Hello,

We sell pet products online, and our customers want to see what the cat is up to while they are at work. Please design a spherical pet monitoring camera robot that they drive from a phone. It should show 1080p pictures by day and night, let them listen and speak, and tease the cat with a dot of light that is eye-safe to class 1. It must be able to look a cat in the face from the floor.

It has to roll under a sofa, so keep it within 110 mm each way, and under 400 g. We need 3 hours of use per charge and at least 0.25 m/s. Homes have bare floors, short rugs and door strips up to 6 mm high, and there is hair everywhere. A cat will stand on it (50 N on top) and bat it over; it should come upright again.

Our charging dock is already tooled. It supplies 5 V at 1.2 A to a round contact centred 44.5 mm over the floor, with a 6.2 mm ring round a 1.5 mm pin, pulls it in with a magnet, and has an infrared beacon. Allow for a 30 N bump. Our toy wands have a 4 mm stick of about 10 g, which should plug in on top.

Everything goes out by parcel, so it must survive a 1 m drop in its box. Returns are refurbished at our own bench: the battery and motors must come out with a screwdriver and a prising tool, without cutting a glued joint.

We expect 40,000 a year, at a factory cost of no more than 40 dollars. The maker is a plastics and small-electronics firm. Its presses mould one colour at a time, and final assembly is by hand.

Regards,
Product manager

# The design

**What the cat and the courier ask**

The robot may weigh 400 g, so with a 50 N cat the wheels carry about 54 N, and one wheel may take it all. The dock adds a 30 N push from behind. I allow 2.5 W on average, which over 3 hours is 7.5 Wh. In a parcel drop the heavy pieces inside do the damage, so the battery needs firm ends to its bay.

**A band that hangs between two wheels**

A closed ball driven from inside would make the camera look through a turning, scratched shell. A camera on a pan-and-tilt head needs more motors and moving wires, which the 40 dollars won't bear. I choose a still centre band with a domed wheel on each side. Driving the wheels against each other turns the whole robot, which serves as pan. The 120° lens is fixed at 18° upward, so it sees a cat's face from the floor.

The treads are 89 mm across. That puts the axle 44.5 mm up, level with the dock's contact, so the contact sits at the middle of the band's back.

**Two motors that don't fit end to end**

The motors are catalogue N20 brushed gear motors, 32 mm long behind their mounting face. End to end they need 64 mm. At the 110 mm limit that leaves 23 mm a side for frame, bearing and wheel, where mine take 33 mm. Driving the wheels directly would also put the cat's weight on 3 mm shafts.

So the motors lie side by side across the band, 17.15 mm ahead of and behind the axle. Each drives a 64-tooth ring in its wheel through a 15-tooth pinion. Speed is 300 × 15/64 = 70 rpm, or 0.33 m/s at the tread. Rated torque is 10 mN·m × 4.27 × 0.95 = 41 mN·m a wheel, or 0.9 N at each tread. Reaching full speed in 0.6 s takes 0.36 kg × 0.55 m/s² = 0.2 N, and rolling on a hard floor about 0.1 N more, so the pair has ample force on the level. Climbing a 6 mm edge on 48 mm treads takes 3.92 N × 23.2 mm = 91 mN·m, over the pair's rated 81 but under its 324 at stall.

The wheels run on steel stub axles of 5.9 mm with plastic bushes. With 54 N on one tread's outer edge, 7 mm out from the frame's shoulder, and as much sideways at the floor, the bending stress is 54 × (7 + 44.5) / 20.2 = 138 MPa. Soft steel yields at about 200 MPa.

**Keeping the band level**

Without support, the motors' reaction would swing the band. A steel ball under each end, 18.5 mm from the axle, limits that. The balls hang 0.7 mm over the floor, so the treads keep the weight. Rigid balls would lift the treads at a door strip, so each is sprung and gives 2.1 mm, until it is flush with the underside.

The spring starts to yield at 0.75 N × 18.5 mm = 14 mN·m, which is 0.31 N of drive. The controller must therefore start gently, and on a deep rug or a steep slope the underside can rub.

Two steel plates, 54 g together, lie low in the band. I estimate that the centre of mass is 6 mm under the axle.

**A battery laid fore and aft**

A protected 18650 cell is 69 mm long, and the frame plates stand 30.8 mm apart, so it lies fore and aft under the motors. It gives 2.6 Ah × 3.7 V = 9.6 Wh. Its bay is 71 mm long with a foam pad at each end, and webs brace the end stops.

Cell, ballast and sprung balls fill the height below the axle. That leaves the underside only 2.8 mm over the floor.

**One frame, used twice**

Both halves of the chassis are the same PC-ABS moulding, one turned about the upright. This saves a large mould and a left-right mix-up at the bench. Each is moulded round its stub axle. Motors, most of the boards, camera carrier and shells screw to it. The two white ABS shells have 2 mm walls, and their side screws are hidden by the wheels.

A collar on each frame runs inside the wheel's rim with a 0.8 mm gap, against hair. It is interrupted at the four lugs of the shells.

**Light in the wheels without wires**

Coloured status rings look best on the wheels, but lamps there would need slip rings. I put the lamps on boards fixed to the frames. A polycarbonate ring in each wheel reaches in between the spokes and picks up their light. Every wire stays in the band, on plugged leads.

As the presses mould one colour at a time, the grey tread and light ring are separate from the white wheel. The silicone tread is stretched 2% into a keyed groove. The cap snaps on and traps the light ring, which needs no screw or glue.

**Eyes, ears and the way home**

The bought 1080p camera looks out through an opening in a dark polycarbonate window. The window passes infrared, and behind it sit infrared lamps and a range sensor. The laser is a bought class 1 module. At the back, a hood over two infrared receivers shades one of them when the beacon is off line, so the robot can steer to the dock.

The contact's head bears on a step in the shell. The 30 N bump spreads over 11.3 mm², or 2.7 MPa, and only seats it.

The video processor's 0.5 W crosses a thermal pad at 0.5 × 0.0015 / (3 × 0.0001) = 2.5 K. An aluminium channel then leads it to both frames, away from the cell.

**How the pieces are made**

At 40,000 sets a year, injection moulds pay for the plastics. They ask for even walls, draft, and slides where the shells open sideways. Ring gears, caster rings and cups must slide quietly, so they are acetal, against PA6 pinions. Axles and contact pin are headed from wire. Ballast and heat channel are stamped. Treads, stopper and small rubber pieces are pressed. Motors, cell, camera, laser, speaker, microphone, switches, bushes, balls and screws are bought.

**Assembly and refurbishing**

1. Casters, switches, ballast, speaker, microphone and contact go into the lower shell.
2. The frames, with their motors, close round the cell. The light boards follow, and this chassis drops in.
3. Drive board, camera carrier, receiver board, main board and heat channel go in from above.
4. The upper shell is plugged in and closed.
5. The wheels go on, then light rings and caps.

For repair the caps are prised off and the wheels unscrewed, and either shell lifts away.

**Check against the brief**

The model below still lacks the new treads, casters and domes, and the new places of contact and speaker, asked for here, and can't be released without them.

- Size: met, 97 wide, 96.6 long over the contact, 94 mm high. The new treads and domes make it 108.4 wide and 97.5 mm high, which still fits.
- Mass: met as drawn, 358 g. The new treads, casters and domes must add less than 400 - 358 = 42 g.
- Running time: not shown. The 2.5 W budget gives 9.6 / 2.5 = 3.8 h, but the 0.97 A listed for boards and lights makes 3.6 W before the motors, or 2.7 h. The average draw must be measured, and the lights dimmed if it passes 9.6 / 3 = 3.2 W.
- Speed: met, 0.33 m/s against 0.25.
- Pictures, night sight and sound: provided for; quality to be tested.
- Looking up at a cat: met, 18° up with a 120° lens. Its axis meets a face 250 mm up at (250 - 60) / tan 18° = 585 mm.
- Light dot: the module is class 1; the finished robot is to be tested.
- Door strips of 6 mm: missed for square edges. Such an edge meets the chin 31 mm ahead of the axle, but the tread only at 22 mm. Any square edge over 2.8 mm is caught likewise. The treads must grow to 48 mm in radius, which lifts the underside to 2.8 + 3.5 = 6.3 mm, with the contact set 3.5 mm lower in the band and the speaker moved clear of its magnet. Casters that reach down from there, hold the band against the torque of the climb and still ride over the edge have to be worked out and tested. Lower and bevelled strips, and short rugs, are to be tested.
- Hair: to be tested, above all at the collar's four gaps.
- Cat of 50 N: the axles hold, at 138 MPa against 200; shells, frames and wheels are to be tested.
- Coming upright: partly missed. Tipped sideways past about atan(26.3 / 38.5) = 34°, it can stay lying on a tread's edge and its dome. Curing that needs weight lower than this outline has room for. So the domes must form one ball of 54 mm radius about the robot's middle, with the outer edges of the 48 mm treads rounded off to it. At 2 × (54 + 0.2) = 108.4 mm wide, with the wheels' end play, it still fits, but mass and righting must be checked.
- Dock: contact met, a 6.2 mm ring round a 1.5 mm pin, 44.5 mm up; the drive board's charger is meant for its 5 V, 1.2 A. The step takes the bump at 2.7 MPa, where ABS yields at about 40; bending of the wall round it has to be worked out. A ring magnet behind the contact answers the dock's; its pull and the homing are to be tested.
- Wand: the 4 mm socket is there; its grip is to be tested. With the wand's middle over 358 × 6 / 10 = 215 mm above the axle, the band turns top-heavy, so the buyer must give its length.
- Drop of 1 m in the box: to be tested. The 2.8 mm caps and the braced cell bay serve it.
- Refurbishing: met. The thermal pad sticks to the processor only and just presses on the channel; stuck to both, it would have to be peeled and renewed at each repair. Changing the cell or a motor is slow, because the chassis must be stripped to part the frames.
- Volume of 40,000: the processes suit it, but 51 screws a robot is a lot of hand work.
- Cost: not costed; pieces, moulds and assembly time must be priced before release. The fixed camera, catalogue motors and shared frame mould serve it.

design.py (build123d, millimetres) builds the pieces and their assembly, and ends with product, the parts list, where each made piece names the folder of its shop programs. Its other words: bodies: what moves as one, the first standing still; joins: how the copies of a body hold; joints: a tree, each at 0 in the pose drawn; holds_by: the pair that keeps a setting, or hand, or load; stops: copies that meet at the end of a range; couples: gears, screws, belts and cables; followers: pushed along until they touch; rolls: how it runs on the floor; springs: their two ends; cables: drawn only; order: each copy with the way it comes from, and how far; show: about six seconds of the product at work; along: threaded on before the wire is fixed; yearly: how many are made in a year; spec: the ratings, loads, sizes and flows of such a product; drives: what moves each axis. Part 1 of 3:

FILE: design.py
"""R2 pet camera robot: a centre band that hangs between two domed driving wheels.

Pieces of the band are built about the middle of the axle: x along it, the camera toward -y.
Frames and wheel pieces are built with z along the axle, measured from the mid-plane, and y up.
"""
import functools
import math

from build123d import *


# ---- Band
AXLE = 44.5  # height over the floor, and the treads' radius
CROWN_R, CROWN_ARC = 48, 36.3  # the band's radius, and that of its section
RISE = 1.5  # the upper and lower crowns are centred this far above and below the axle
BAND_HALF = 19.5
WALL, FLANGE = 2, 1.8
DRAFT = 0.6
SEAM_REAR, SEAM_DIP, SEAM_ARC, SEAM_GAP = 6.3, 10.2, 17, 0.05
BELLY = -41.7
SCALLOP_X, SCALLOP_TOP, SCALLOP_R, SCALLOP_SPAN = 16.3, -40, 10, (10.5, 20)
BELLY_BLEND, FLANK_BLEND = 1.5, 3  # from the flat into each scallop, and from there into the flanks
FLANK = [(8, 4, 52.7), (21, -2.3, 40.5)]  # relief of the lower flanks: x, height of its centre, radius
COLLAR_R, COLLAR_END = 37, 22
LUG_Y, LUG_Z, LUG_R, LUG_GAP = 28.1, 19.7, 3.3, (7, 14)  # the side screws, and the degrees that the collar leaves free each side of them
UPPER_LUG, LOWER_LUG = (LUG_Y, LUG_Z), (LUG_Y, -LUG_Z)
RIB, ROOT = 1.2, 0.5  # a rib's thickness and the radius of inside corners
FIT = 0.1  # play a side in moulded seats

# ---- Front
WINDOW_TILT, WINDOW_CONE = 12, 17.3
LENS_TILT, LENS_D = 18, 10
SURROUND_D, SURROUND_BORE, SURROUND_FRONT = 14.8, 9.6, 47.3
SURROUND_SEAT, SURROUND_SPIGOT_D, SURROUND_BACK = 46.3, 13.2, 45.8
LENS_FRONT = SURROUND_BACK - 0.4  # the upper shell lifts off past the lens
LASER_HOLE, LASER_HOLE_Z = (3.4, 4.2), 33.8
LASER_D, LASER_L, LASER_NOSE, LASER_DIP = 6, 10.5, (-27.6, 34.7), 8
LASER_RIBS = (2, 5.5, 9)  # behind the laser's nose
MIC_TILT, MIC_HOLE, MIC_HOLE_Z = -32, 1.2, -26
MIC_D, MIC_H, BOOT_D, BOOT_L, BOOT_BACK = 4, 1.5, 6.4, 3.4, 42.7

# ---- Back
RECEIVER_WINDOW, RECEIVER_WINDOW_Z = (33, 8.3), 13.4
RECEIVER_WINDOW_T, RECEIVER_LEDGE = 1.2, 1
STICK_Y, STOPPER_D, STOPPER_TAB, STOPPER_NOTCH, STOPPER_SEAT = 18.5, 9.8, (4, 6.3), 0.8, 46.7
STICK_D, STICK_GRIP, STICK_FLOOR, STOPPER_BARB = 4, 42, 37.5, 0.15
NAIL_SCOOP, NAIL_DEPTH = 1.5, 0.5  # lets a nail under the stopper's tab: its length, and its depth below the seat
CONTACT_D, CONTACT_BORE, CONTACT_PIN_D, CONTACT_FACE = 6.2, 4.6, 1.5, 48.6
CONTACT_HEAD, CONTACT_RECESS, CONTACT_SHANK_D, CONTACT_SHANK, CONTACT_HOLE = 1.9, 1.3, 4.9, 5.7, 3
CONTACT_WALL, CONTACT_PRESS, CONTACT_KNURL, CONTACT_CHAMFER = 1.5, 0.04, (-1.5, -0.3), (0.3, 0.15)
CONTACT_SEAT = CONTACT_FACE - CONTACT_HEAD
CONTACT_PAD = CONTACT_SEAT - CONTACT_WALL
PIN_SHANK, PIN_HEAD, PIN_L, PIN_KNURL = 1.1, 0.5, 9, (-2, 0.5)
MAGNET_D, MAGNET_BORE, MAGNET_H = 10, 5, 3
GRILLE, GRILLE_PITCH, GRILLE_Z = (2, 4.8, 2.6, 4.2, 7.2, 4.2, 2.6, 4.8, 2), 1.7, -15.5
GRILLE_SLOT = 0.7
SPEAKER_TILT, SPEAKER_D, SPEAKER_FRONT, SPEAKER_SEAT, GASKET_BORE, GASKET_T = -20, 20, 43.55, 44.8, 16, 2

# ---- Underside
CASTER_Y, CASTER_D, BALL_D, BALL_Z = 18.5, 15, 9, -39.3
CASTER_TOP_D, CASTER_MOUTH, CASTER_CONE, CUP_D, CUP_TOP, CUP_EAR = 16.2, 8.2, 22, 12.4, -33.6, 1.5
CASTER_TRAVEL = BELLY - BALL_Z + BALL_D / 2  # a ball gives until it is flush with the underside
PLUNGER_D, PLUNGER_BORE, PLUNGER_L, PLUNGER_FLOOR, PLUNGER_SKIRT, PLUNGER_PLAY = 5.9, 3.6, 3, 0.8, 0.6, 0.2
PLUNGER_FLAT = PLUNGER_D / 2 - 0.4  # keeps the gate's stub off the cup's bore
SPRING_WIRE, SPRING_D, SPRING_COILS, SPRING_FREE = 0.25, 3.2, 5, 7.2  # 0.75 N as fitted and 1.3 N pushed in: it bears the motors' reaction, and gives at a sill
PLUNGER_Z = BALL_Z + BALL_D / 2
FLOOR_SCREW = (8, 11)  # hold the caster cups and the switch board
KEY_X, KEY_D, SLIDER_X, KNOB = -7.4, 5.8, 7.4, (3.8, 4.2)
KEY_SEAT, KEY_FLANGE_D, KEY_FLANGE, KEY_IDLE, KEY_TRAVEL = -39.1, 7.2, 0.8, 0.4, 0.25  # it rises idle before it meets its switch
SLIDER_TRAVEL, SLOT_PLAY = 2, (0.25, 0.4)  # the slot leaves the switch its whole travel
BALLAST, BALLAST_T, BALLAST_Z, BALLAST_SCREW = (29, 60), 2, -29.6, (9.5, 25)
BALLAST_HOLE, BALLAST_R = 2.5, 4
SPRING_L = BALLAST_Z - PLUNGER_Z - PLUNGER_FLOOR
SWITCH_LEAD = (-3, -7)  # where the switch board's lead rises

# ---- Wheel
DOME_R, DOME_POLE = 51.5, 48.5
TREAD_IN, TREAD_OUT, BLOCKS, BLOCK_H = 20.3, 26.3, 50, 1.2
LIGHT_IN, LIGHT_OUT = 33.7, 37.6
RIM_BORE, RIM_SEAT, RIM_LIP, TREAD_STRETCH = 37.8, 40, 41, 0.8  # radii
DISH_IN, DISH_R, HUB_D, WELL_R = 27.5, 29.2, 12, 6.5
PORT_IN, PORT_OUT = 25.6, 29  # the windows in which the cap's hooks catch
LIGHT_BORE, GUIDE_R, GUIDE_T, GUIDE_END, GUIDE_PLAY = 29.7, 32.5, 2.4, 23.2, 0.15  # the light ring's guide, which reaches in to the lamps
LIGHT_GATE_R, LIGHT_GATE_ANGLE, GATE_POCKET, GATE_DEPTH = 30.4, 22.5, 2, 0.5  # the light ring's gate is sunk under the cap's seat
SPOKES, SPOKE_T = 8, 1.8  # carry the rim across the guide's gap
CAP_WALL = 2.8  # the caps have no ribs, and take the knock of a tumble
HOOK_R, HOOK_W, HOOK_T, HOOK_BARB, SPIGOT_H = 28.8, 5, 1.2, 0.8, 1
HOOK_RAMP = math.tan(math.radians(40))  # the catch slopes, so that it draws the cap tight and lets it be prised off
HOOK_CREST = DISH_IN - (HOOK_R + HOOK_BARB - PORT_OUT) * HOOK_RAMP

# ---- Drive, all of it
MODULE, PINION_TEETH, RING_TEETH, SHIFT, DEDENDUM, BACKLASH, TOOTH_LEAD = 0.7, 15, 64, 0.3, 1.45, 0.2, 0.5
MESH = MODULE * (RING_TEETH - PINION_TEETH) / 2
RATIO = RING_TEETH / PINION_TEETH
PINION_W, RING_W, RING_R, RING_EAR_R, RING_EAR_T = 6, 7, 25.4, 27.8, 1.8
PINION_HUB_D, PINION_HUB, PINION_GRIP, PINION_PRESS = 5.6, 1.2, 1.5, 0.03
RING_TIP = MODULE * (RING_TEETH / 2 - 0.95 + SHIFT)
MOTOR_W, MOTOR_H, MOTOR_GEARS, MOTOR_CAN, MOTOR_BACK = 12, 10, 9, 15, 32  # N20 gear motor with encoder
MOTOR_SHAFT, MOTOR_FLAT, MOTOR_SHAFT_L, MOTOR_BOSS, MOTOR_HOLES = 3, 2.5, 10, 4, 9
MOTOR_RPM, MOTOR_RATED, MOTOR_STALL, MESH_EFFICIENCY = 300, 0.01, 0.04, 0.95
BUSH_BORE, BUSH_D, BUSH_L, BUSH_FLANGE_D, BUSH_FLANGE, BUSH_GRIP = 6, 8, 10, 12, 1, 6
BUSH_SEAT = 7.97  # closes the bush by 0.015, which leaves 0.075 of play on the plated journal
STUB_D, STUB_KNURL_D, STUB_HEAD_D, STUB_HEAD, STUB_ROOT, STUB_KNURL_END = 5.9, 6.2, 9, 1.5, 12, 18
STUB_THREAD, STUB_THREAD_L, STUB_DRILL_L, END_PLAY = 3, 6.5, 8.5, 0.2
WASHER_D, WASHER_BORE, WASHER_T = 9, 3.2, 0.8
HUB_IN = DISH_IN + WALL - BUSH_L + BUSH_FLANGE
STUB_END = DISH_IN + WALL + END_PLAY

PLATE_IN, PLATE_T, PLATE_R, PLATE_FOOT = 15.4, 1.8, 40, -37.4
PLATE_OUT = PLATE_IN + PLATE_T
POST, POST_D, POST_BORE, POST_FLOOR, POST_SOLID, POST_SPIGOT = (27.5, -1.5), 7.4, 4.4, 1.6, 7.4, 4.4
PILOT, BOSS_D, CLEAR, HEAD_ROOM = 1.6, 4.4, 2.3, 5.5  # for 2 mm thread-forming screws
SMALL_PILOT, SMALL_BOSS_D, SMALL_CLEAR, SMALL_HEAD_ROOM = 1.35, 3.8, 1.9, 4.4  # for 1.7 mm ones
CELL_D, CELL_L, CELL_Z, CRADLES, CRADLE_TIP = 18.8, 69, -15.5, (13, 22), 5  # a protected 18650 pack; the bay takes 68.5 to 69.5
CELL_BAY, CELL_STOP_Z, END_PAD, END_PAD_T = 71, -12.3, (16, 6), 1.5
CELL_PAD, CELL_PAD_R, CELL_PAD_T, PAD_SEAT = (12, 7), 1.5, 3, 11.6
LOW_VENT, MIDDLE_VENT, TOP_VENT = (17.5, -12, 5, 9), (-3, 16.5, 16, 6), (20, 25.5, 5)  # place and size; air circles through the wheels' hollows
BOARD_W, BOARD_L, BOARD_T, THIN_BOARD_T = 2 * PLATE_IN - 0.4, 50, 1.6, 1
SEAT_X, SEAT_DEPTH, LEDGE, LEDGE_LEAD = 13.1, 4.7, 2.5, 0.5  # the bosses and ledges to which boards and carrier are screwed
DRIVE_Z, DRIVE_SCREW, DRIVE_NOTCH, MAIN_Z, MAIN_SCREW = 10, -21.5, (10, 6.5), 22, 9
END_SEAT, END_LEDGE = 33, 5  # the upright seats of carrier and receiver board, level with the rear window
CARRIER_BACK, CARRIER_T, CARRIER_H, CHEEK = 35, 1.6, 15, (32.7, 38.2)
CAMERA_PCB, CAMERA_BACK, CAMERA_HOLDER, CAMERA_SCREW = (22, 14), 31, 12, 8.7
SENSOR_BOARD, SENSOR_BACK, SENSOR_RAIL, RANGER_Z = 16, 43.3, (2.2, 9), 0.8  # the sensor board stands upright, so the range sensor looks level
SENSOR_SCREW, SENSOR_DRILL, SENSOR_DRILL_L = -5.3, 1.4, 6
SHROUD, SHROUD_H, RANGER, RANGER_PITCH, APERTURE = (7.6, 5.6), 2.1, (4.4, 2.4, 1), 3, 1.6  # for the VL53L0X
RECEIVER_X, HOOD_T, HOOD_WINDOW, SHADE, SHADE_H = 6.5, 1.4, (21.6, 12), (14, 6), 6.6
SWITCH_BOARD = (28, 28)
LIGHT_BOARD_IN, LIGHT_BOARD_OUT, LIGHT_BOARD_Z, LEDS = 26.2, 35, 19.7, 10
LIGHT_SCREW_R, LIGHT_SCREW_ANGLES, LIGHT_LEAD_ANGLE, LIGHT_LEAD_SLOT = 28.3, (90, 234, 306), 167, (6, 3)
LEAD_HOLE, LEAD_PITCH = 0.8, 2
PROCESSOR, PROCESSOR_H, PROCESSOR_AT = 10, 0.9, (0, -7)
PAD_T, PAD_GAP = 2, 1.5  # the spreader squeezes the thermal pad, which is drawn free
SPREADER_L, SPREADER_H, SPREADER_T, SPREADER_R, SPREADER_PILOT, SPREADER_SCREW = 34, 10, 1.5, 2, 3, (6.3, 32.8)
SPREADER_Z = MAIN_Z + BOARD_T + PROCESSOR_H + PAD_GAP
ANTENNA_W, ANTENNA_ANGLE, ANTENNA_T = 7, 26, 0.3

# ---- Sockets on the boards: x, y, angle
DRIVE_PLUGS = {"dock": (6.4, 21.6, 180), "left motor": (-6.6, -13.8, 90), "right motor": (6.6, 13.8, -90), "switches": (-5.8, -21.5, 180),
               "left light": (10.2, -15.8, 180), "right light": (-10.2, 15.8, 0), "sensor": (0.6, -15.8, 180),
               "receiver": (-0.1, 15.8, 0), "link": (-5.3, 21.5, 0), "cell": (4.5, -21.6, 0)}
MAIN_PLUGS = {"camera": (0, -20.3, 0), "microphone": (-10.1, -21.6, 0), "laser": (10.5, -21.6, 0),
              "link": (-5.3, 21.6, 180), "speaker": (10.1, 21.6, 180), "antenna": (4.3, 21.5, 90)}
SENSOR_PLUG, RECEIVER_PLUG = (0, 1.5), (-1.5, -1)

BASE = (Align.CENTER, Align.CENTER, Align.MIN)
TOP = (Align.CENTER, Align.CENTER, Align.MAX)
SLOPE = math.tan(math.radians(DRAFT))
FLOOR = BELLY + WALL
LUG_OUT = BAND_HALF - SLOPE * LUG_Z


def polar(r, angle):
    return r * math.cos(math.radians(angle)), r * math.sin(math.radians(angle))


def four(x, y):
    return [(i * x, j * y) for i in (-1, 1) for j in (-1, 1)]


def corners(section, *spots):
    """The corners of a section in the x-z plane that lie at these radii and heights."""
    return [section.vertices().sort_by_distance((*spot, 0))[0] for spot in spots]


def facing(tilt, way=-1):
    """A plane at the crown's centre that looks out at the front (way -1) or the back (1), tilt degrees up."""
    out, up = polar(1, tilt)
    return Plane((0, 0, math.copysign(RISE, tilt)), x_dir=(-way, 0, 0), z_dir=(0, way * out, up))


def on_dome(z, inset=0):
    """Radius and z of the dome's section at z."""
    return math.sqrt((DOME_R - inset) ** 2 - (z - DOME_POLE + DOME_R) ** 2), z


def under_dome(r, inset=0):
    """The same at radius r."""
    return r, math.sqrt((DOME_R - inset) ** 2 - r ** 2) + DOME_POLE - DOME_R


DOME_EDGE = on_dome(TREAD_OUT + 0.4)
WINDOW, CAMERA = facing(WINDOW_TILT), facing(LENS_TILT)
MIC, SPEAKER = facing(MIC_TILT), facing(SPEAKER_TILT, 1)
STICK = facing(math.degrees(math.acos(STICK_Y / CROWN_R)), 1)
LASER = Plane((0, *LASER_NOSE), x_dir=(1, 0, 0), z_dir=facing(-LASER_DIP).z_dir)
BACK = Plane((0, 0, 0), x_dir=(-1, 0, 0), z_dir=(0, 1, 0))
RECEIVER = Plane((0, END_SEAT, RECEIVER_WINDOW_Z), x_dir=BACK.x_dir, z_dir=BACK.z_dir)
SENSORS, EARS = (CAMERA.location.inverse() * Pos(0, -y, z) * Plane.XZ.location for y, z in ((SENSOR_BACK, 0), (END_SEAT, RECEIVER_WINDOW_Z)))  # on the carrier
SIDE_SCREWS, LIGHT_SCREWS = four(LUG_Y, LUG_Z), [polar(LIGHT_SCREW_R, angle) for angle in LIGHT_SCREW_ANGLES]


# ---------------------------------------------------------------- The band's form

def crown(inset):
    with BuildSketch() as section:
        with Locations((0, CROWN_R - CROWN_ARC)):
            Circle(CROWN_ARC - inset)
        Rectangle(2 * BAND_HALF + 2, 2 * CROWN_R, align=(Align.CENTER, Align.MIN), mode=Mode.INTERSECT)
    return section.sketch


def plan(inset):
    with BuildSketch() as outline:
        add(crown(inset))
        mirror(about=Plane.XZ)
    return outline.sketch


@functools.cache
def band(inset=0):
    """The band as one solid, inset from its skin."""
    with BuildPart() as solid:
        extrude(plan(inset), RISE, both=True)
        for way in (1, -1):
            revolve(Pos(0, 0, way * RISE) * crown(inset), Axis((0, 0, way * RISE), (way, 0, 0)), 180)
    return solid.part


def sides(inset, *heights):
    """What lies between the drafted side faces; they are widest at the axle."""
    edge = [(BAND_HALF - inset - SLOPE * abs(z), z) for z in heights]
    with BuildPart() as slab:
        with BuildSketch(Plane.XZ):
            Polygon(*edge, *[(-x, z) for x, z in edge[::-1]], align=None)
        extrude(amount=60, both=True)
    return slab.part


def belly(inset):
    """What the flat underside and its two scallops take away."""
    with BuildPart() as cut:
        with BuildSketch(Plane.XZ) as section:
            with Locations((0, BELLY + inset)):
                Rectangle(60, 30, align=(Align.CENTER, Align.MAX))
            with Locations(*[(x, SCALLOP_TOP - SCALLOP_R) for x in (-SCALLOP_X, SCALLOP_X)]):
                Circle(SCALLOP_R + inset)
            if not inset:
                fillet(section.vertices().filter_by_position(Axis.X, -SCALLOP_X, SCALLOP_X), BELLY_BLEND)
        extrude(amount=60, both=True)
    return cut.part


def flanks():
    """The relief that runs from the scallops up to axle height."""
    start, end = SCALLOP_SPAN
    with BuildPart() as zone:
        with Locations((start, 0, 0)):
            Box(end - start, 120, 60, align=(Align.MIN, Align.CENTER, Align.MAX))
    with BuildPart() as cone:
        for x, z, r in FLANK:
            with BuildSketch(Plane.YZ.offset(x)), Locations(Location((0, z), 90)):
                Circle(r)
        loft(ruled=True)
        add(zone.part, mode=Mode.INTERSECT)
        with Locations((SCALLOP_X, 0, SCALLOP_TOP - SCALLOP_R)):
            Cylinder(SCALLOP_R, 120, rotation=(90, 0, 0), mode=Mode.SUBTRACT)
        fillet([edge for edge in cone.edges(Select.LAST) if start + 1 < edge.center().X < end - 1], FLANK_BLEND)
    with BuildPart() as cut:
        add(zone.part)
        add(cone.part, mode=Mode.SUBTRACT)
        mirror(about=Plane.YZ)
    return cut.part


def room(way):
    """The inside of the upper (1) or lower (-1) shell; past the crown's centre it runs on straight, with draft."""
    section = Pos(0, 0, way * RISE) * plan(WALL)
    with BuildPart() as solid:
        revolve(Pos(0, 0, way * RISE) * crown(WALL), Axis((0, 0, way * RISE), (way, 0, 0)), 180)
        loft([section, Pos(0, 0, way * (RISE - 15)) * plan(WALL - 15 * SLOPE)], ruled=True)
        add(Pos(0, 0, -way * 15) * sides(FLANGE - 15 * SLOPE, 0, way * 70), mode=Mode.INTERSECT)
    return solid.part


def below_seam(gap=0):
    """All that lies under the seam: level across the back, and dipping under the window in front."""
    with BuildPart() as solid:
        with BuildSketch(Plane.XZ) as front:
            with Locations((0, gap)):
                Rectangle(130, 70, align=(Align.CENTER, Align.MAX))
            with Locations((0, SEAM_ARC - SEAM_DIP)):
                Circle(SEAM_ARC - gap, mode=Mode.SUBTRACT)
            fillet(front.vertices().filter_by_position(Axis.X, -BAND_HALF, BAND_HALF), 2 + gap)
        extrude(amount=70)
        with Locations((0, 0, gap - 70)):
            Box(130, 70, 70 + SEAM_REAR, align=(Align.CENTER, Align.MIN, Align.MIN))
    return solid.part


def lugs(lug, grow=0):
    """Two lugs of a shell's flange, which lie on the frame's plate."""
    y, z = lug
    r = LUG_R + grow
    with BuildSketch() as outline:
        with Locations(lug):
            Circle(r)
        for angle in (math.copysign(90, z), math.degrees(math.atan2(z, y))):
            with Locations(Location(lug, angle)):
                Polygon((0, r), (0, -r), (14, -r - 0.7), (14, r + 0.7), align=None)
        mirror(about=Plane.YZ)
    return outline.sketch


def side_opening(lug):
    """The opening in a shell's flange round the frame's collar."""
    r, past = COLLAR_R + 2 * FIT, -math.copysign(15, lug[1])
    with BuildSketch() as outline:
        Circle(r)
        Polygon((r, 0), (r + 0.5, past), (-r - 0.5, past), (-r, 0), align=None)
        add(lugs(lug), mode=Mode.SUBTRACT)
    return outline.sketch


def side_cuts(sketch, start, length):
    """A sketch in y and z, drawn out along the axle on both sides."""
    with BuildPart() as cut:
        extrude(Plane.YZ.offset(start) * sketch, length, dir=(1, 0, 0))
        mirror(about=Plane.YZ)
    return cut.part


def lug_holes(lug):
    with BuildSketch() as holes:
        with Locations(lug, (-lug[0], lug[1])):
            Circle(CLEAR / 2)
    return holes.sketch


def window_cone(start=42, end=52):
    """The front window's seat; it narrows toward the crown's centre."""
    spread = math.tan(math.radians(WINDOW_CONE))
    with BuildPart(WINDOW.offset(start)) as cone:
        Cone(start * spread, end * spread, end - start, align=BASE)
    return cone.part


def receiver_wedge(inset=0):
    """The rear window's seat, with 4 degrees of taper."""
    with BuildPart() as wedge:
        for y in (38, 52):
            grow = 2 * ((y - 45) * math.tan(math.radians(4)) - inset)
            with BuildSketch(BACK.offset(y)), Locations((0, RECEIVER_WINDOW_Z)):
                SlotOverall(RECEIVER_WINDOW[0] + grow, RECEIVER_WINDOW[1] + grow)
        loft(ruled=True)
    return wedge.part


def laser_hole():
    with BuildSketch(Plane.XZ.offset(29)) as hole:
        with Locations((0, LASER_HOLE_Z)):
            SlotOverall(LASER_HOLE[1], LASER_HOLE[0], rotation=90)
    return hole.sketch


def microphone_hole():
    with BuildSketch(Plane.XZ.offset(37.5)) as hole:
        with Locations((0, MIC_HOLE_Z)):
            Circle(MIC_HOLE / 2)
    return hole.sketch


def pilot(d, depth):
    """A cored hole for a thread-forming screw, from z = 0 down."""
    with BuildPart() as hole:
        Cone(d / 2 - depth * SLOPE, d / 2, depth, align=TOP)
    return hole.part


def contact_hole():
    """The dock contact's head bears on the step, so a bump only seats it."""
    with BuildPart(BACK.offset(CONTACT_SEAT)) as hole:
        Cylinder((CONTACT_D + FIT) / 2, 6, align=BASE)
        Cylinder((CONTACT_SHANK_D - CONTACT_PRESS) / 2, CONTACT_WALL + 1, align=TOP)
    return hole.part


def grille():
    with BuildSketch(BACK.offset(41)) as slots:
        for k, height in enumerate(GRILLE):
            with Locations(((k - len(GRILLE) // 2) * GRILLE_PITCH, GRILLE_Z)):
                SlotOverall(height, GRILLE_SLOT, rotation=90)
    return slots.sketch


def stopper_patch(grow, seat):
    """The stopper's outline with its finger tab, from the slanted seat upward."""
    with BuildPart() as patch:
        with BuildSketch(Plane.XY.offset(STICK_FLOOR)), Locations((0, STICK_Y)):
            Circle(STOPPER_D / 2 + grow)
            RectangleRounded(STOPPER_TAB[0] + 2 * grow, STOPPER_TAB[1] + grow, 1 + grow, align=(Align.CENTER, Align.MIN))
            if grow <= FIT:  # the notch that keys it in its seat
                with Locations((0, -STOPPER_D / 2)):
                    Circle(STOPPER_NOTCH - grow, mode=Mode.SUBTRACT)
        extrude(amount=15)
        split(bisect_by=STICK.offset(seat))
    return patch.part


def nail_scoop(grow=0):
    """The hollow behind the stopper's tab; grown, the wall under it."""
    with BuildPart() as scoop:
        with BuildSketch(Plane.XY.offset(STICK_FLOOR)), Locations((0, STICK_Y + STOPPER_TAB[1] + NAIL_SCOOP + grow)):
            RectangleRounded(STOPPER_TAB[0] + 2 * (FIT + grow), 2 * (NAIL_SCOOP + grow), 1 + grow, align=(Align.CENTER, Align.MAX))
        extrude(amount=15)
        split(bisect_by=STICK.offset(STOPPER_SEAT - NAIL_DEPTH - grow))
    return scoop.part


def caster_seat(past=0):
    """The cone in which a caster ring sits."""
    spread = (CASTER_TOP_D - CASTER_D) / 2 / WALL
    with BuildPart(Plane.XY.offset(BELLY - past)) as cone:
        Cone(CASTER_D / 2 - past * spread, CASTER_TOP_D / 2 + past * spread, WALL + 2 * past, align=BASE)
    return cone.part


# ---------------------------------------------------------------- Shells and windows

def make_upper_shell():
    with BuildPart() as hollow:
        add(room(1))
        add(stopper_patch(1.4, STOPPER_SEAT - 1.7), mode=Mode.SUBTRACT)
        add(nail_scoop(1.7 - NAIL_DEPTH), mode=Mode.SUBTRACT)
        with BuildSketch(Plane.XY.offset(STICK_FLOOR - 1.4)), Locations((0, STICK_Y)):  # socket of the teaser stick
            Circle(STICK_D / 2 + 1.3)
        extrude(amount=12, taper=-DRAFT, mode=Mode.SUBTRACT)
        for behind in LASER_RIBS:  # the laser's cradle
            with BuildSketch(Plane.XY.offset(0.2).move(Location(LASER.offset(-behind).origin))):
                Rectangle(LASER_D + 3, 1)
            extrude(amount=12, taper=-DRAFT, mode=Mode.SUBTRACT)
        with Locations(LASER):
            Cylinder(LASER_D / 2 + 0.03, LASER_L, align=TOP)
    with BuildPart() as shell:
        add(band())
        add(sides(0, -60, 0, 60), mode=Mode.INTERSECT)
        add(below_seam(SEAM_GAP), mode=Mode.SUBTRACT)
        add(hollow.part, mode=Mode.SUBTRACT)
        add(side_cuts(side_opening(UPPER_LUG), PLATE_IN, 6), mode=Mode.SUBTRACT)
        add(side_cuts(lug_holes(UPPER_LUG), PLATE_IN, 6), mode=Mode.SUBTRACT)
        add(window_cone(), mode=Mode.SUBTRACT)
        add(receiver_wedge() - band(RECEIVER_WINDOW_T), mode=Mode.SUBTRACT)
        add(receiver_wedge(RECEIVER_LEDGE), mode=Mode.SUBTRACT)
        extrude(laser_hole(), 12, dir=(0, -1, 0), taper=-DRAFT, mode=Mode.SUBTRACT)
        add(stopper_patch(FIT, STOPPER_SEAT), mode=Mode.SUBTRACT)
        add(nail_scoop(), mode=Mode.SUBTRACT)
        with Locations((0, STICK_Y, STICK_GRIP)):
            Cylinder(STICK_D / 2, 8, align=BASE, mode=Mode.SUBTRACT)
            add(pilot(STICK_D, STICK_GRIP - STICK_FLOOR), mode=Mode.SUBTRACT)
    return shell.part


def make_lower_shell():
    with BuildPart() as hollow:
        add(room(-1))
        add(belly(WALL), mode=Mode.SUBTRACT)
        for spots, top in ((four(*FLOOR_SCREW), CUP_TOP - CUP_EAR), (four(*BALLAST_SCREW), BALLAST_Z)):
            with Locations(Pos(0, 0, top)), Locations(*spots):
                Cone(BOSS_D / 2 + 12 * SLOPE, BOSS_D / 2, 12, align=TOP, mode=Mode.SUBTRACT)
        with Locations((KEY_X, 0, KEY_SEAT)):  # guide of the reset key
            Cylinder(KEY_D / 2 + 1.4, 3, align=TOP, mode=Mode.SUBTRACT)
        with BuildSketch(Plane.YZ):  # flat seat of the dock magnet
            Polygon(*[(CONTACT_PAD + SLOPE * z, z) for z in (-14, 10)], (50, 10), (50, -14), align=None)
        extrude(amount=MAGNET_D + 1, both=True, mode=Mode.SUBTRACT)
        mic, speaker = MIC.offset(BOOT_BACK).origin, SPEAKER.offset(SPEAKER_FRONT - 2).from_local_coords((0, 2))
        with BuildSketch(Plane.XY.offset(mic.Z + 1)):  # ribs each side of the microphone's boot
            with Locations(*[(s * (BOOT_D + RIB) / 2, mic.Y) for s in (-1, 1)]):
                Rectangle(1, 10, align=(Align.CENTER, Align.MAX))
        extrude(amount=-12, taper=-DRAFT, mode=Mode.SUBTRACT)
        with BuildSketch(Plane.XY.offset(speaker.Z)):  # and of the speaker
            with Locations(*[(s * (SPEAKER_D + RIB + 0.2) / 2, speaker.Y) for s in (-1, 1)]):
                Rectangle(1, 10, align=(Align.CENTER, Align.MIN))
        extrude(amount=-12, taper=-DRAFT, mode=Mode.SUBTRACT)
        with Locations(SPEAKER.offset(SPEAKER_SEAT)):  # levels the seat of its gasket
            Cylinder(SPEAKER_D / 2 + FIT / 2, 3, align=TOP)
    with BuildPart() as shell:
        add(band())
        add(sides(0, -60, 0, 60), mode=Mode.INTERSECT)
        add(below_seam(), mode=Mode.INTERSECT)
        add(belly(0), mode=Mode.SUBTRACT)
        add(flanks(), mode=Mode.SUBTRACT)
        add(hollow.part, mode=Mode.SUBTRACT)
        add(side_cuts(side_opening(LOWER_LUG), PLATE_IN, 6), mode=Mode.SUBTRACT)
        add(side_cuts(lug_holes(LOWER_LUG), PLATE_IN, 6), mode=Mode.SUBTRACT)
        for spots, top, depth in ((four(*FLOOR_SCREW), CUP_TOP - CUP_EAR, 5.3), (four(*BALLAST_SCREW), BALLAST_Z, 8.6)):
            with Locations(Pos(0, 0, top)), Locations(*spots):
                add(pilot(PILOT, depth), mode=Mode.SUBTRACT)
        with Locations((0, -CASTER_Y), (0, CASTER_Y)):
            add(caster_seat(1), mode=Mode.SUBTRACT)
        with Locations((KEY_X, 0, BELLY)):
            Cylinder(KEY_D / 2 + 0.12, 8, mode=Mode.SUBTRACT)
            Cone(KEY_D / 2 + 0.92, KEY_D / 2 + 0.12, 0.8, mode=Mode.SUBTRACT)
        with BuildSketch(Plane.XY.offset(BELLY + 0.9)) as slot, Locations((SLIDER_X, 0)):
            RectangleRounded(KNOB[0] + 2 * SLOT_PLAY[0], KNOB[1] + SLIDER_TRAVEL + 2 * SLOT_PLAY[1], 0.8)
        extrude(amount=3, mode=Mode.SUBTRACT)
        with BuildSketch(Plane.XY.offset(BELLY - 0.3)) as dish, Locations((SLIDER_X, 0)):  # finger dish round the slider
            RectangleRounded(6.8, 10.6, 2.6)
        loft([slot.sketch, dish.sketch], ruled=True, mode=Mode.SUBTRACT)
        extrude(microphone_hole(), 6, dir=(0, -1, 0), mode=Mode.SUBTRACT)
        add(contact_hole(), mode=Mode.SUBTRACT)
        extrude(grille(), 10, dir=(0, 1, 0), mode=Mode.SUBTRACT)
    return shell.part


def make_front_window():
    """Built along the lens's axis, from the crown's centre."""
    with BuildPart() as window:
        add(CAMERA.to_local_coords(band()))
        add(CAMERA.to_local_coords(window_cone()), mode=Mode.INTERSECT)
        add(CAMERA.to_local_coords(band(WALL - 0.2)), mode=Mode.SUBTRACT)
        with Locations((0, 0, SURROUND_SEAT)):
            Cylinder(SURROUND_D / 2 + FIT, 5, align=BASE, mode=Mode.SUBTRACT)
            Cylinder(SURROUND_SPIGOT_D / 2 + FIT, 5, align=TOP, mode=Mode.SUBTRACT)
    return window.part


def make_rear_window():
    with BuildPart() as window:
        add(band())
        add(receiver_wedge(FIT), mode=Mode.INTERSECT)
        add(band(RECEIVER_WINDOW_T), mode=Mode.SUBTRACT)
    return window.part


def make_lens_surround():
    """Built along the lens's axis, from the crown's centre."""
    r, bore, spigot = SURROUND_D / 2, SURROUND_BORE / 2, SURROUND_SPIGOT_D / 2
    with BuildPart() as surround:
        with BuildSketch(Plane.XZ):
            Polygon((bore, SURROUND_BACK), (spigot - 0.2, SURROUND_BACK), (spigot, SURROUND_BACK + 0.2), (spigot, SURROUND_SEAT), (r, SURROUND_SEAT),
                    (r, SURROUND_FRONT), (r - 0.5, SURROUND_FRONT), (bore + 0.8, SURROUND_FRONT - 0.4), (bore, SURROUND_SEAT + 0.2), align=None)
        revolve(axis=Axis.Z)
    return surround.part


def make_stopper():
    with BuildPart() as stopper:
        add(stopper_patch(0, STOPPER_SEAT))
        add(band(), mode=Mode.INTERSECT)
        with BuildSketch(Plane.XZ.offset(-STICK_Y)):
            r, crest, tip = STICK_D / 2 + 0.04, STICK_D / 2 + STOPPER_BARB, STICK_GRIP - 3
            barbs = [point for z in (tip + 1, tip + 2.4) for point in ((crest, z), (crest, z + 0.3), (r, z + 0.6))]  # squeezed in the socket
            Polygon((0, tip), (r - 0.5, tip), *barbs, (r, STICK_GRIP + 4), (0, STICK_GRIP + 4), align=None)
        revolve(axis=Axis((0, STICK_Y, 0), (0, 0, 1)))
        add(band(), mode=Mode.INTERSECT)
    return stopper.part


# ---------------------------------------------------------------- Frame and carrier

def seats():
    """Where a frame carries drive board, main board, receiver board and camera carrier: a screw's place, with x toward its head, and its ledge's ends."""
    edge = CARRIER_H / 2 + FIT
    return [(Location((DRIVE_SCREW, DRIVE_Z), 90), 0, DRIVE_SCREW - DRIVE_NOTCH[1] - FIT), (Location((MAIN_SCREW, MAIN_Z), 90), 0, MAIN_SCREW - BOARD_L / 2 - FIT),
            *[(Location((way * END_SEAT, RECEIVER_WINDOW_Z), 90 - 90 * way), way * END_LEDGE, -way * edge) for way in (1, -1)]]


def board_seat(start, end):
    """A boss and a ledge on the plate's inner face; the lip at the ledge's end locates what lies on it."""
    way, r = math.copysign(1, end), SMALL_BOSS_D / 2
    with BuildPart() as rest:
        with BuildSketch(Plane.XY.offset(PLATE_IN)):
            Polygon((-RIB, start), (0, start), (0, end), (BOARD_T - LEDGE_LEAD, end), (BOARD_T, end + way * LEDGE_LEAD), (BOARD_T, end + way * RIB),
                    (-RIB, end + way * RIB), align=None)
        extrude(amount=LEDGE, dir=(0, 0, -1))
        with BuildSketch(Plane.YZ):
            with Locations((0, SEAT_X)):
                Circle(SMALL_BOSS_D / 2)
            Polygon((r, SEAT_X), (r + 0.1, PLATE_IN), (-r - 0.1, PLATE_IN), (-r, SEAT_X), align=None)
        extrude(amount=-SEAT_DEPTH)
        split(bisect_by=Plane((-SEAT_DEPTH, 0, PLATE_IN), z_dir=(1, 0, SLOPE)))
        with Locations(Pos(0, 0, SEAT_X) * Plane.YZ.location):
            Cylinder(SMALL_PILOT / 2, 2 * SEAT_DEPTH, mode=Mode.SUBTRACT)
    return rest.part


POSTS = [(way * POST[0], POST[1]) for way in (1, -1)]  # a screw passes through the first and bites in the other frame's second


def post_bores():
    with BuildPart() as bores:
        for post, floor in zip(POSTS, (POST_FLOOR, POST_SOLID)):
            with Locations((*post, floor)):
                Cone(POST_BORE / 2 - 0.1, POST_BORE / 2 - 0.1 + 18 * SLOPE, 18, align=BASE)
        with Locations(POSTS[0]):
            Cylinder(CLEAR / 2, 4)
        with Locations((*POSTS[1], 1)):
            add(pilot(PILOT, POST_SOLID), rotation=(180, 0, 0))
    return bores.part


def make_frame():
    """Half of the chassis; the other half is the same piece, turned about the upright."""
    inside, outside, stop = Plane.XY.offset(PLATE_IN), Plane.XY.offset(PLATE_OUT), (CELL_BAY + RIB) / 2
    with BuildPart() as cradle:
        with BuildSketch(Plane.XY.offset(CRADLE_TIP)):
            with Locations(*[(way * u, CELL_Z) for u in CRADLES for way in (-1, 1)]):
                Rectangle(RIB, CELL_D - 0.4)
            with Locations(*[(way * stop, CELL_STOP_Z) for way in (-1, 1)]):  # end stops
                Rectangle(RIB, END_PAD[1])
        extrude(amount=PLATE_IN - CRADLE_TIP, taper=-DRAFT)
        with Locations((0, CELL_Z)):
            Cylinder(CELL_D / 2 + FIT, CELL_L - 2, rotation=(0, 90, 0), mode=Mode.SUBTRACT)
        with BuildSketch(Plane.XY.offset(CELL_D / 2 + 2 * FIT)):  # webs brace the end stops against the cell's weight in a fall
            with Locations(*[(way * (stop + CRADLES[1]) / 2, CELL_STOP_Z) for way in (-1, 1)]):
                Rectangle(stop - CRADLES[1], RIB)
        extrude(amount=PLATE_IN - CELL_D / 2 - 2 * FIT, taper=-DRAFT)
    with BuildPart() as collar:
        with BuildSketch(Plane.XZ):
            Polygon((COLLAR_R - 1.5, PLATE_OUT), (COLLAR_R, PLATE_OUT), (COLLAR_R - 0.06, COLLAR_END - 0.4), (COLLAR_R - 0.4, COLLAR_END),
                    (COLLAR_R - 1.4, COLLAR_END), align=None)
        revolve(axis=Axis.Z)
        middle = math.degrees(math.atan2(LUG_Z, LUG_Y)) + (LUG_GAP[1] - LUG_GAP[0]) / 2
        for angle in (middle, -middle, 180 - middle, 180 + middle):  # the shells' lugs pass here
            with BuildSketch(outside), Locations(Location(polar(COLLAR_R, angle), angle)):
                Rectangle(8, math.radians(sum(LUG_GAP)) * COLLAR_R)
            extrude(amount=6, taper=-1, mode=Mode.SUBTRACT)
    with BuildPart() as frame:
        with BuildSketch(inside):
            Circle(PLATE_R)
            with Locations((0, PLATE_FOOT)):
                Rectangle(2 * PLATE_R, 10, align=(Align.CENTER, Align.MAX), mode=Mode.SUBTRACT)
        extrude(amount=PLATE_T)
        with Locations(*POSTS):
            Cone(POST_D / 2 - PLATE_IN * SLOPE, POST_D / 2, PLATE_IN, align=BASE)
        fillet(frame.faces().filter_by(Plane.XY).sort_by_distance((0, 0, PLATE_IN))[0].inner_wires().edges(), ROOT - FIT)
        add(cradle.part)
        add(collar.part)
        for place, start, end in seats():
            add(place * board_seat(start, end))
        with Locations(POSTS[0]):
            Cone(POST_SPIGOT / 2 - 0.15, POST_SPIGOT / 2, 0.9, align=TOP)
        with Locations(POSTS[1]):
            Cylinder(POST_SPIGOT / 2 + 0.05, 1.1, align=BASE, mode=Mode.SUBTRACT)
        add(post_bores(), mode=Mode.SUBTRACT)
        for inset, mode in ((0, Mode.ADD), (1.6, Mode.SUBTRACT)):  # hollow seat of the cell's pad
            with BuildSketch(Plane.XY.offset(PAD_SEAT + inset)), Locations((0, CELL_Z)):
                RectangleRounded(CELL_PAD[0] + 1 - 2 * inset, CELL_PAD[1] + 1 - 2 * inset, 2.2 - inset)
            extrude(amount=PLATE_IN - PAD_SEAT + inset, taper=-2, mode=mode)
        with Locations(inside):  # seat of the stub axle, and the shoulder on which the bush bears
            Cone(STUB_KNURL_D, STUB_KNURL_D + 0.1, PLATE_IN - STUB_ROOT, align=TOP)
        with Locations(outside):
            Cylinder(5, HUB_IN - BUSH_FLANGE - END_PLAY - PLATE_OUT, align=BASE)
        add(make_stub_axle(), mode=Mode.SUBTRACT)  # moulded in
        with Locations(Pos(0, 0, LUG_OUT - FLANGE)), Locations(*SIDE_SCREWS):
            Cone(BOSS_D / 2, BOSS_D / 2 + 6 * SLOPE, 6, align=TOP)
            add(pilot(PILOT, 6), mode=Mode.SUBTRACT)
        with Locations(Pos(0, 0, LIGHT_BOARD_Z)), Locations(*LIGHT_SCREWS):  # they lift the light board over the shells' lugs
            Cone(SMALL_BOSS_D / 2 + 0.1, SMALL_BOSS_D / 2, LIGHT_BOARD_Z - PLATE_OUT, align=TOP)
            add(pilot(SMALL_PILOT, 5), mode=Mode.SUBTRACT)
        with BuildSketch(inside):
            with Locations((-MESH, 0)):  # N20 face: boss 4, two M1.6 threads 9 apart
                Circle(MOTOR_BOSS / 2 + FIT)
                with GridLocations(MOTOR_HOLES, 0, 2, 1):
                    Circle(0.9)
            with Locations((MESH, 0)):  # room for the other motor's encoder
                Circle(4.5)
            with PolarLocations(LIGHT_SCREW_R, 1, LIGHT_LEAD_ANGLE):  # the light board's lead
                SlotOverall(*LIGHT_LEAD_SLOT, rotation=90)
            with Locations(SPREADER_SCREW):
                Circle(CLEAR / 2)
            with Locations(*[(way * LOW_VENT[0], LOW_VENT[1]) for way in (-1, 1)]):
                RectangleRounded(*LOW_VENT[2:], 2)
            with Locations(MIDDLE_VENT[:2]):
                RectangleRounded(*MIDDLE_VENT[2:], 2)
            with Locations(*[(way * TOP_VENT[0], TOP_VENT[1]) for way in (-1, 1)]):
                Circle(TOP_VENT[2] / 2)
        extrude(amount=PLATE_T, mode=Mode.SUBTRACT)
    return frame.part


def make_stub_axle():
    with BuildPart() as stub:
        with BuildSketch(Plane.XZ):
            Polygon(*stub_profile(), align=None)
        revolve(axis=Axis.Z)
        with Locations((0, 0, STUB_END)):
            Cylinder(STUB_THREAD / 2, STUB_THREAD_L, align=TOP, mode=Mode.SUBTRACT)
            Cylinder(1.25, STUB_DRILL_L, align=TOP, mode=Mode.SUBTRACT)
        with Locations((0, 0, STUB_END - STUB_DRILL_L)):
            Cone(0, 1.25, 0.75, align=TOP, mode=Mode.SUBTRACT)
    return stub.part


def stub_profile(stock=0):
    r, knurl, rim, head = STUB_D / 2 + stock, STUB_KNURL_D / 2, STUB_HEAD_D / 2, STUB_ROOT - STUB_HEAD
    return [(0, head), (rim - 0.3, head), (rim, head + 0.3), (rim, STUB_ROOT), (knurl + 0.2, STUB_ROOT), (knurl, STUB_ROOT + 0.2),
            (knurl, STUB_KNURL_END), (r, STUB_KNURL_END + 0.4), (r, STUB_END - 0.4), (r - 0.3, STUB_END), (0, STUB_END)]


def make_camera_carrier(drilled=True):
    """Built along the lens's axis, from the crown's centre."""
    camera_screws = [(way * CAMERA_SCREW, 0, CAMERA_BACK + THIN_BOARD_T) for way in (-1, 1)]
    front, half, cheek = CARRIER_BACK + CARRIER_T, SENSOR_BOARD / 2 + FIT, SEAT_X - SMALL_HEAD_ROOM / 2
    boss, socket, middle = ((SENSORS * Pos(0, z, -behind)).position.Y for z, behind in ((SENSOR_SCREW, 1), (SENSOR_PLUG[1], 6), (0, 0)))
    foot, screw = ((EARS * Pos(0, z, ahead)).position.Y for z, ahead in ((-CARRIER_H / 2, 0), (0, CARRIER_T / 2)))
    with BuildPart() as ears:  # they stand upright, on the frames' seats
        with BuildSketch():
            with Locations((0, foot)):
                Rectangle(BOARD_W, CARRIER_H / 2 - foot - 2, align=(Align.CENTER, Align.MIN))
            Rectangle(2 * cheek - RIB, 2 * CARRIER_H, mode=Mode.SUBTRACT)
            with Locations(*[(way * SEAT_X, screw) for way in (-1, 1)]):
                Circle(CLEAR / 2, mode=Mode.SUBTRACT)
        extrude(amount=CROWN_R)
        with Locations(EARS):
            Box(2 * BOARD_W, 2 * CARRIER_H, CARRIER_T, align=BASE, mode=Mode.INTERSECT)
    with BuildPart() as stand:  # two rails and a boss, cut to the upright sensor board
        with BuildSketch(Plane.XY.offset(front)):
            with Locations(*[(way * half, middle) for way in (-1, 1)]):
                Rectangle(*SENSOR_RAIL)
            with Locations((0, boss)):
                Circle(BOSS_D / 2)
        extrude(amount=8, taper=DRAFT)
        with Locations(SENSORS):
            Box(2 * half, 30, 10, align=BASE, mode=Mode.SUBTRACT)
        split(bisect_by=Plane(SENSORS).offset(THIN_BOARD_T - 2 * FIT), keep=Keep.BOTTOM)
    with BuildPart() as carrier:
        with BuildSketch(Plane.XY.offset(CARRIER_BACK)):
            with Locations((0, RIB / 2)):
                Rectangle(2 * cheek, CARRIER_H + RIB)
            RectangleRounded(2 * cheek - RIB, BOSS_D / 2 + 0.5 - boss, 2, align=(Align.CENTER, Align.MAX))
            RectangleRounded(CAMERA_HOLDER + 2 * FIT, CAMERA_HOLDER + 2 * FIT, 1, mode=Mode.SUBTRACT)
            with Locations((0, socket)):  # the sensor board's plug
                RectangleRounded(10, 7, 1, mode=Mode.SUBTRACT)
        extrude(amount=CARRIER_T)
        with BuildSketch(Plane.XY.offset(front)):  # cheeks, which carry the ears, and a stiffener between them
            with Locations((0, RIB / 2)):
                Rectangle(2 * cheek, CARRIER_H + RIB)
            Rectangle(2 * (cheek - RIB), CARRIER_H, mode=Mode.SUBTRACT)
        extrude(amount=CHEEK[1] - front, taper=DRAFT)
        with BuildSketch(Plane.XY.offset(CARRIER_BACK)), GridLocations(2 * cheek - RIB, 0, 2, 1):
            Rectangle(RIB, CARRIER_H)
        extrude(amount=CHEEK[0] - CARRIER_BACK, taper=DRAFT)
        add(ears.part)
        add(stand.part)
        with Locations(*camera_screws):
            Cone(SMALL_BOSS_D / 2, SMALL_BOSS_D / 2 + 0.1, front - CAMERA_BACK - THIN_BOARD_T, align=BASE)
            add(pilot(SMALL_PILOT, 6), rotation=(180, 0, 0), mode=Mode.SUBTRACT)
        if drilled:
            with Locations(SENSORS * Pos(0, SENSOR_SCREW)):
                Hole(SENSOR_DRILL / 2, SENSOR_DRILL_L)
    return carrier.part


def make_sensor_shroud():
    """Caps the range sensor and is squeezed on the window; the wall between its apertures keeps the emitter's light from the receiver."""
    with BuildPart() as shroud:
        with BuildSketch():
            RectangleRounded(*SHROUD, 1.2)
            with GridLocations(RANGER_PITCH, 0, 2, 1):
                Circle(APERTURE / 2, mode=Mode.SUBTRACT)
        extrude(amount=SHROUD_H)
        Box(RANGER[0] + 4 * FIT, RANGER[1] + 4 * FIT, RANGER[2], align=BASE, mode=Mode.SUBTRACT)
    return shroud.part


def make_receiver_hood():
    """Its wall and shade hide the dock's beacon from one receiver when the robot is off line; both see it only straight astern."""
    with BuildPart() as hood:
        with BuildSketch():
            RectangleRounded(BOARD_W, CARRIER_H, 0.5)
            with GridLocations((HOOD_WINDOW[0] + HOOD_T) / 2, 0, 2, 1):
                RectangleRounded((HOOD_WINDOW[0] - HOOD_T) / 2, HOOD_WINDOW[1], 1, mode=Mode.SUBTRACT)
            with GridLocations(2 * SEAT_X, 0, 2, 1):
                Circle(SMALL_CLEAR / 2, mode=Mode.SUBTRACT)
        extrude(amount=HOOD_T)
        with BuildSketch(Plane.XZ):
            wall = HOOD_T / 2 + SLOPE * (SHADE_H - HOOD_T)
            Polygon((HOOD_T / 2, HOOD_T), (wall, SHADE_H), (-wall, SHADE_H), (-HOOD_T / 2, HOOD_T), align=None)
        extrude(amount=SHADE[1] / 2, both=True)
        with Locations((0, 0, SHADE_H)):
            Box(*SHADE, RIB, align=BASE)
    return hood.part


# ---------------------------------------------------------------- Wheel

def gear_outline(teeth, thickness, r_in, r_out, turn=0):
    """Involute teeth of 20 degrees between two radii; thickness is taken on the pitch circle."""
    pitch = MODULE * teeth / 2
    base = pitch * math.cos(math.radians(20))
    involute = lambda r: math.tan(a := math.acos(min(base / r, 1))) - a
    half = lambda r: math.degrees(thickness / 2 / pitch + involute(pitch) - involute(r))
    start = max(r_in, base)
    flank = (start, (start + r_out) / 2, r_out)
    with BuildSketch() as outline:
        with BuildLine():
            for k in range(teeth):
                mid = turn + 360 * k / teeth
                for way in (-1, 1):
                    ThreePointArc(*[polar(r, mid + way * half(r)) for r in flank])
                    if start > r_in:
                        Line(*[polar(r, mid + way * half(r)) for r in (r_in, start)])
                Line(*[polar(r_out, mid + way * half(r_out)) for way in (-1, 1)])
                Line(polar(r_in, mid + half(r_in)), polar(r_in, mid + 360 / teeth - half(r_in)))
        make_face()
    return outline.sketch


TOOTH = MODULE * (math.pi / 2 + 2 * SHIFT * math.tan(math.radians(20)))

def make_pinion():
    root, tip = (MODULE * (PINION_TEETH / 2 + SHIFT + depth) for depth in (-DEDENDUM, 1))
    with BuildPart() as pinion:
        extrude(gear_outline(PINION_TEETH, TOOTH - BACKLASH / 4, root, tip, 180), PINION_W, dir=(0, 0, 1))
        with BuildSketch(Plane.XZ):  # the teeth's lead-in
            Polygon((tip - 2 * TOOTH_LEAD, PINION_W + TOOTH_LEAD), (tip + TOOTH_LEAD, PINION_W - 2 * TOOTH_LEAD), (tip + TOOTH_LEAD, PINION_W + TOOTH_LEAD), align=None)
        revolve(axis=Axis.Z, mode=Mode.SUBTRACT)
        with Locations((0, 0, PINION_W)):  # the closed hub bottoms on the shaft's end
            Cylinder(PINION_HUB_D / 2, PINION_HUB, align=BASE)
        # The N20's 3 mm D shaft drives by its flat. Only its end is gripped, lightly, so the pinion pulls off to free the motor's screws.
        for play, depth in ((-PINION_PRESS, PINION_W), (FIT / 2, PINION_W - PINION_GRIP)):
            with BuildSketch():
                Circle((MOTOR_SHAFT + play) / 2)
                with Locations((0, MOTOR_FLAT - (MOTOR_SHAFT - play) / 2)):
                    Rectangle(4, 2, align=(Align.CENTER, Align.MIN), mode=Mode.SUBTRACT)
            extrude(amount=depth, mode=Mode.SUBTRACT)
        Cone(MOTOR_SHAFT / 2 + 0.4, 0.8, 0.8, align=BASE, mode=Mode.SUBTRACT)
    return pinion.part


def make_ring_gear():
    root = MODULE * (RING_TEETH / 2 + SHIFT + DEDENDUM)
    with BuildPart() as gear:
        with Locations((0, 0, DISH_IN)):
            Cone(RING_R - RING_W * SLOPE, RING_R, RING_W, align=TOP)
        with BuildSketch(Plane.XY.offset(DISH_IN)), PolarLocations(RING_EAR_R, 4, 45):
            Circle(2.6)
            Rectangle(3.4, 5.2, align=(Align.MAX, Align.CENTER))
            Circle(CLEAR / 2, mode=Mode.SUBTRACT)
        extrude(amount=-RING_EAR_T)
        extrude(gear_outline(RING_TEETH, TOOTH + 3 * BACKLASH / 4, RING_TIP, root), 30, dir=(0, 0, 1), mode=Mode.SUBTRACT)
        with Locations((0, 0, DISH_IN - RING_W)):  # the teeth's lead-in
            Cone(RING_TIP + 2 * TOOTH_LEAD, RING_TIP - TOOTH_LEAD, 3 * TOOTH_LEAD / 2, align=BASE, mode=Mode.SUBTRACT)
    return gear.part


def groove():
    """The section of the tread's groove in the rim, from lip to dome."""
    return [(RIM_LIP, TREAD_IN + 1), (RIM_SEAT, TREAD_IN + 1.15), (RIM_SEAT, TREAD_OUT - 0.3), (DOME_EDGE[0], TREAD_OUT)]


def tread_keys(grow=0):
    with BuildSketch(Plane.XY.offset(TREAD_IN + 1)) as keys:
        with PolarLocations(RIM_SEAT, 2, 90):
            Polygon((-1, -2.3 - grow), (0.9, -1.8 - grow), (0.9, 1.8 + grow), (-1, 2.3 + grow), align=None)
    return keys.sketch


def make_wheel():
    floor, ledge, bore = DISH_IN + WALL, LIGHT_IN - WALL, BUSH_SEAT / 2
    gap_in, gap_out = (GUIDE_R + way * (GUIDE_T / 2 + GUIDE_PLAY) for way in (-1, 1))
    with BuildPart() as spokes:
        with BuildSketch(Plane.XY.offset(LIGHT_IN)), PolarLocations(gap_in - 0.7, SPOKES):
            Rectangle(RIM_BORE + 1.5 - gap_in, SPOKE_T, align=(Align.MIN, Align.CENTER))
        extrude(amount=DISH_IN - LIGHT_IN, taper=DRAFT)
        with Locations((0, 0, DOME_POLE - DOME_R)):
            Sphere(DOME_R - WALL / 2, mode=Mode.INTERSECT)
    with BuildPart() as wheel:
        with BuildSketch(Plane.XZ) as rim:
            with BuildLine():
                Polyline(under_dome(RIM_BORE, WALL), (RIM_BORE + 0.1, TREAD_IN + 0.4), (RIM_BORE + 0.5, TREAD_IN), (RIM_LIP, TREAD_IN), *groove(), DOME_EDGE)
                ThreePointArc(DOME_EDGE, on_dome(ledge), on_dome(LIGHT_IN))
                Polyline(on_dome(LIGHT_IN), (gap_out, LIGHT_IN), (gap_out, ledge), on_dome(ledge, WALL))
                ThreePointArc(on_dome(ledge, WALL), on_dome(ledge - 1, WALL), under_dome(RIM_BORE, WALL))
            make_face()
            fillet(corners(rim, on_dome(ledge, WALL), under_dome(RIM_BORE, WALL)), ROOT)
        revolve(axis=Axis.Z)
        with BuildSketch(Plane.XZ) as dish:
            Polygon((gap_in, LIGHT_IN), (DISH_R + 0.5, LIGHT_IN), (DISH_R, floor),
                    (bore + 0.08, floor), (bore, HUB_IN + BUSH_GRIP), (bore, HUB_IN + 0.4), (BUSH_D / 2 + 0.3, HUB_IN), (HUB_D / 2, HUB_IN), (HUB_D / 2 + 0.1, DISH_IN),
                    (RING_TIP - 1.3, DISH_IN), (RING_TIP - 1.3, DISH_IN - 1.2), (RING_TIP - 0.35, DISH_IN - 1.2), (RING_TIP - 0.05, DISH_IN - 0.9), (RING_TIP - 0.05, DISH_IN),
                    (gap_in - 0.2, DISH_IN), align=None)
            fillet(corners(dish, (HUB_D / 2, DISH_IN), (RING_TIP - 1.3, DISH_IN)), ROOT)
        revolve(axis=Axis.Z)
        add(spokes.part)
        extrude(tread_keys(), TREAD_OUT - TREAD_IN - 1)
        with BuildSketch(Plane.XY.offset(floor)):  # ribs on the dish
            with PolarLocations(0, 8):
                Rectangle(PORT_IN - 2, RIB, align=(Align.MIN, Align.CENTER))
            with PolarLocations(0, 4, 45):
                Rectangle(RING_EAR_R, RIB, align=(Align.MIN, Align.CENTER))
            Circle(WELL_R + 0.5, mode=Mode.SUBTRACT)
        extrude(amount=2.8)
        with Locations((0, 0, floor)):  # the well round the axle screw, on which the melt enters
            Cone(WELL_R + 1.6, WELL_R + 1.5, LIGHT_IN + 0.9 - floor, align=BASE)
            Cone(WELL_R - 0.1, WELL_R, LIGHT_IN + 0.9 - floor, align=BASE, mode=Mode.SUBTRACT)
        with Locations((0, 0, floor)), PolarLocations(RING_EAR_R, 4, 45):  # bosses of the ring gear's screws
            Cone(BOSS_D / 2 + 0.1, BOSS_D / 2, LIGHT_IN - 0.3 - floor, align=BASE)
            with Locations((0, 0, -WALL)):
                add(pilot(PILOT, 7), rotation=(180, 0, 0), mode=Mode.SUBTRACT)
        with BuildSketch(Plane.XY.offset(DISH_IN)), PolarLocations((PORT_IN + PORT_OUT) / 2, 4):  # the cap's hooks catch in these
            Rectangle(PORT_OUT - PORT_IN, HOOK_W + 0.4)
        extrude(amount=WALL, mode=Mode.SUBTRACT)
    return wheel.part


def make_tread():
    # It is stretched 2% onto the rim; its bore is drawn free and its outside as fitted
    middle, lip, seat_in, seat_out, edge = (TREAD_IN + TREAD_OUT) / 2, *groove()
    half_pitch = math.pi * AXLE / BLOCKS
    with BuildPart() as tread:
        with BuildSketch(Plane.XZ) as section:
            Polygon((RIM_LIP - TREAD_STRETCH, TREAD_IN), (AXLE, TREAD_IN), (AXLE, TREAD_OUT), edge,
                    *[(r - TREAD_STRETCH, z) for r, z in (seat_out, seat_in, lip)], align=None)
            chamfer(section.vertices().group_by(Axis.X)[-1], 0.5)
        revolve(axis=Axis.Z)
        for row, way in enumerate((1, -1)):  # two staggered rows of blocks
            with BuildSketch(Plane.XY.offset(middle)), PolarLocations(AXLE, BLOCKS, row * 180 / BLOCKS):
                Polygon((-BLOCK_H, 0.42 * half_pitch), (-BLOCK_H, -0.42 * half_pitch), (0.2, -0.49 * half_pitch), (0.2, 0.49 * half_pitch), align=None)
            extrude(amount=4, dir=(0, 0, way), mode=Mode.SUBTRACT)
        extrude(tread_keys(), TREAD_OUT - TREAD_IN, mode=Mode.SUBTRACT)
    return tread.part


def make_light_ring():
    """Its guide passes between the wheel's spokes and ends over the lamps; a wheel that is pushed in meets the band before the guide meets them."""
    inset, edge, taper = 2.2, on_dome(LIGHT_IN + 0.3), SLOPE * (LIGHT_IN - GUIDE_END)
    inner, outer = GUIDE_R - GUIDE_T / 2, GUIDE_R + GUIDE_T / 2
    with BuildPart() as ring:
        with BuildSketch(Plane.XZ):
            with BuildLine():
                Polyline(under_dome(inner, inset), (inner + taper, GUIDE_END), (outer - taper, GUIDE_END), (outer, LIGHT_IN), (edge[0], LIGHT_IN), edge)
                ThreePointArc(edge, on_dome(LIGHT_IN + 2), on_dome(LIGHT_OUT))
                Polyline(on_dome(LIGHT_OUT), (LIGHT_BORE, LIGHT_OUT), under_dome(LIGHT_BORE, inset))
                ThreePointArc(under_dome(LIGHT_BORE, inset), under_dome(LIGHT_BORE + 1, inset), under_dome(inner, inset))
            make_face()
        revolve(axis=Axis.Z)
        with BuildSketch(Plane.XY.offset(LIGHT_IN)), PolarLocations(GUIDE_R, SPOKES):
            Rectangle(2 * GUIDE_T, SPOKE_T + 2 * GUIDE_PLAY)
        extrude(amount=GUIDE_END - LIGHT_IN, taper=-DRAFT, mode=Mode.SUBTRACT)
        with BuildSketch(Plane.XY.offset(LIGHT_OUT - GATE_DEPTH)), PolarLocations(LIGHT_BORE, 1, LIGHT_GATE_ANGLE):  # the gate's pocket
            Rectangle(4 * (LIGHT_GATE_R - LIGHT_BORE), GATE_POCKET)
        extrude(amount=GATE_DEPTH, taper=-DRAFT, mode=Mode.SUBTRACT)
    return ring.part
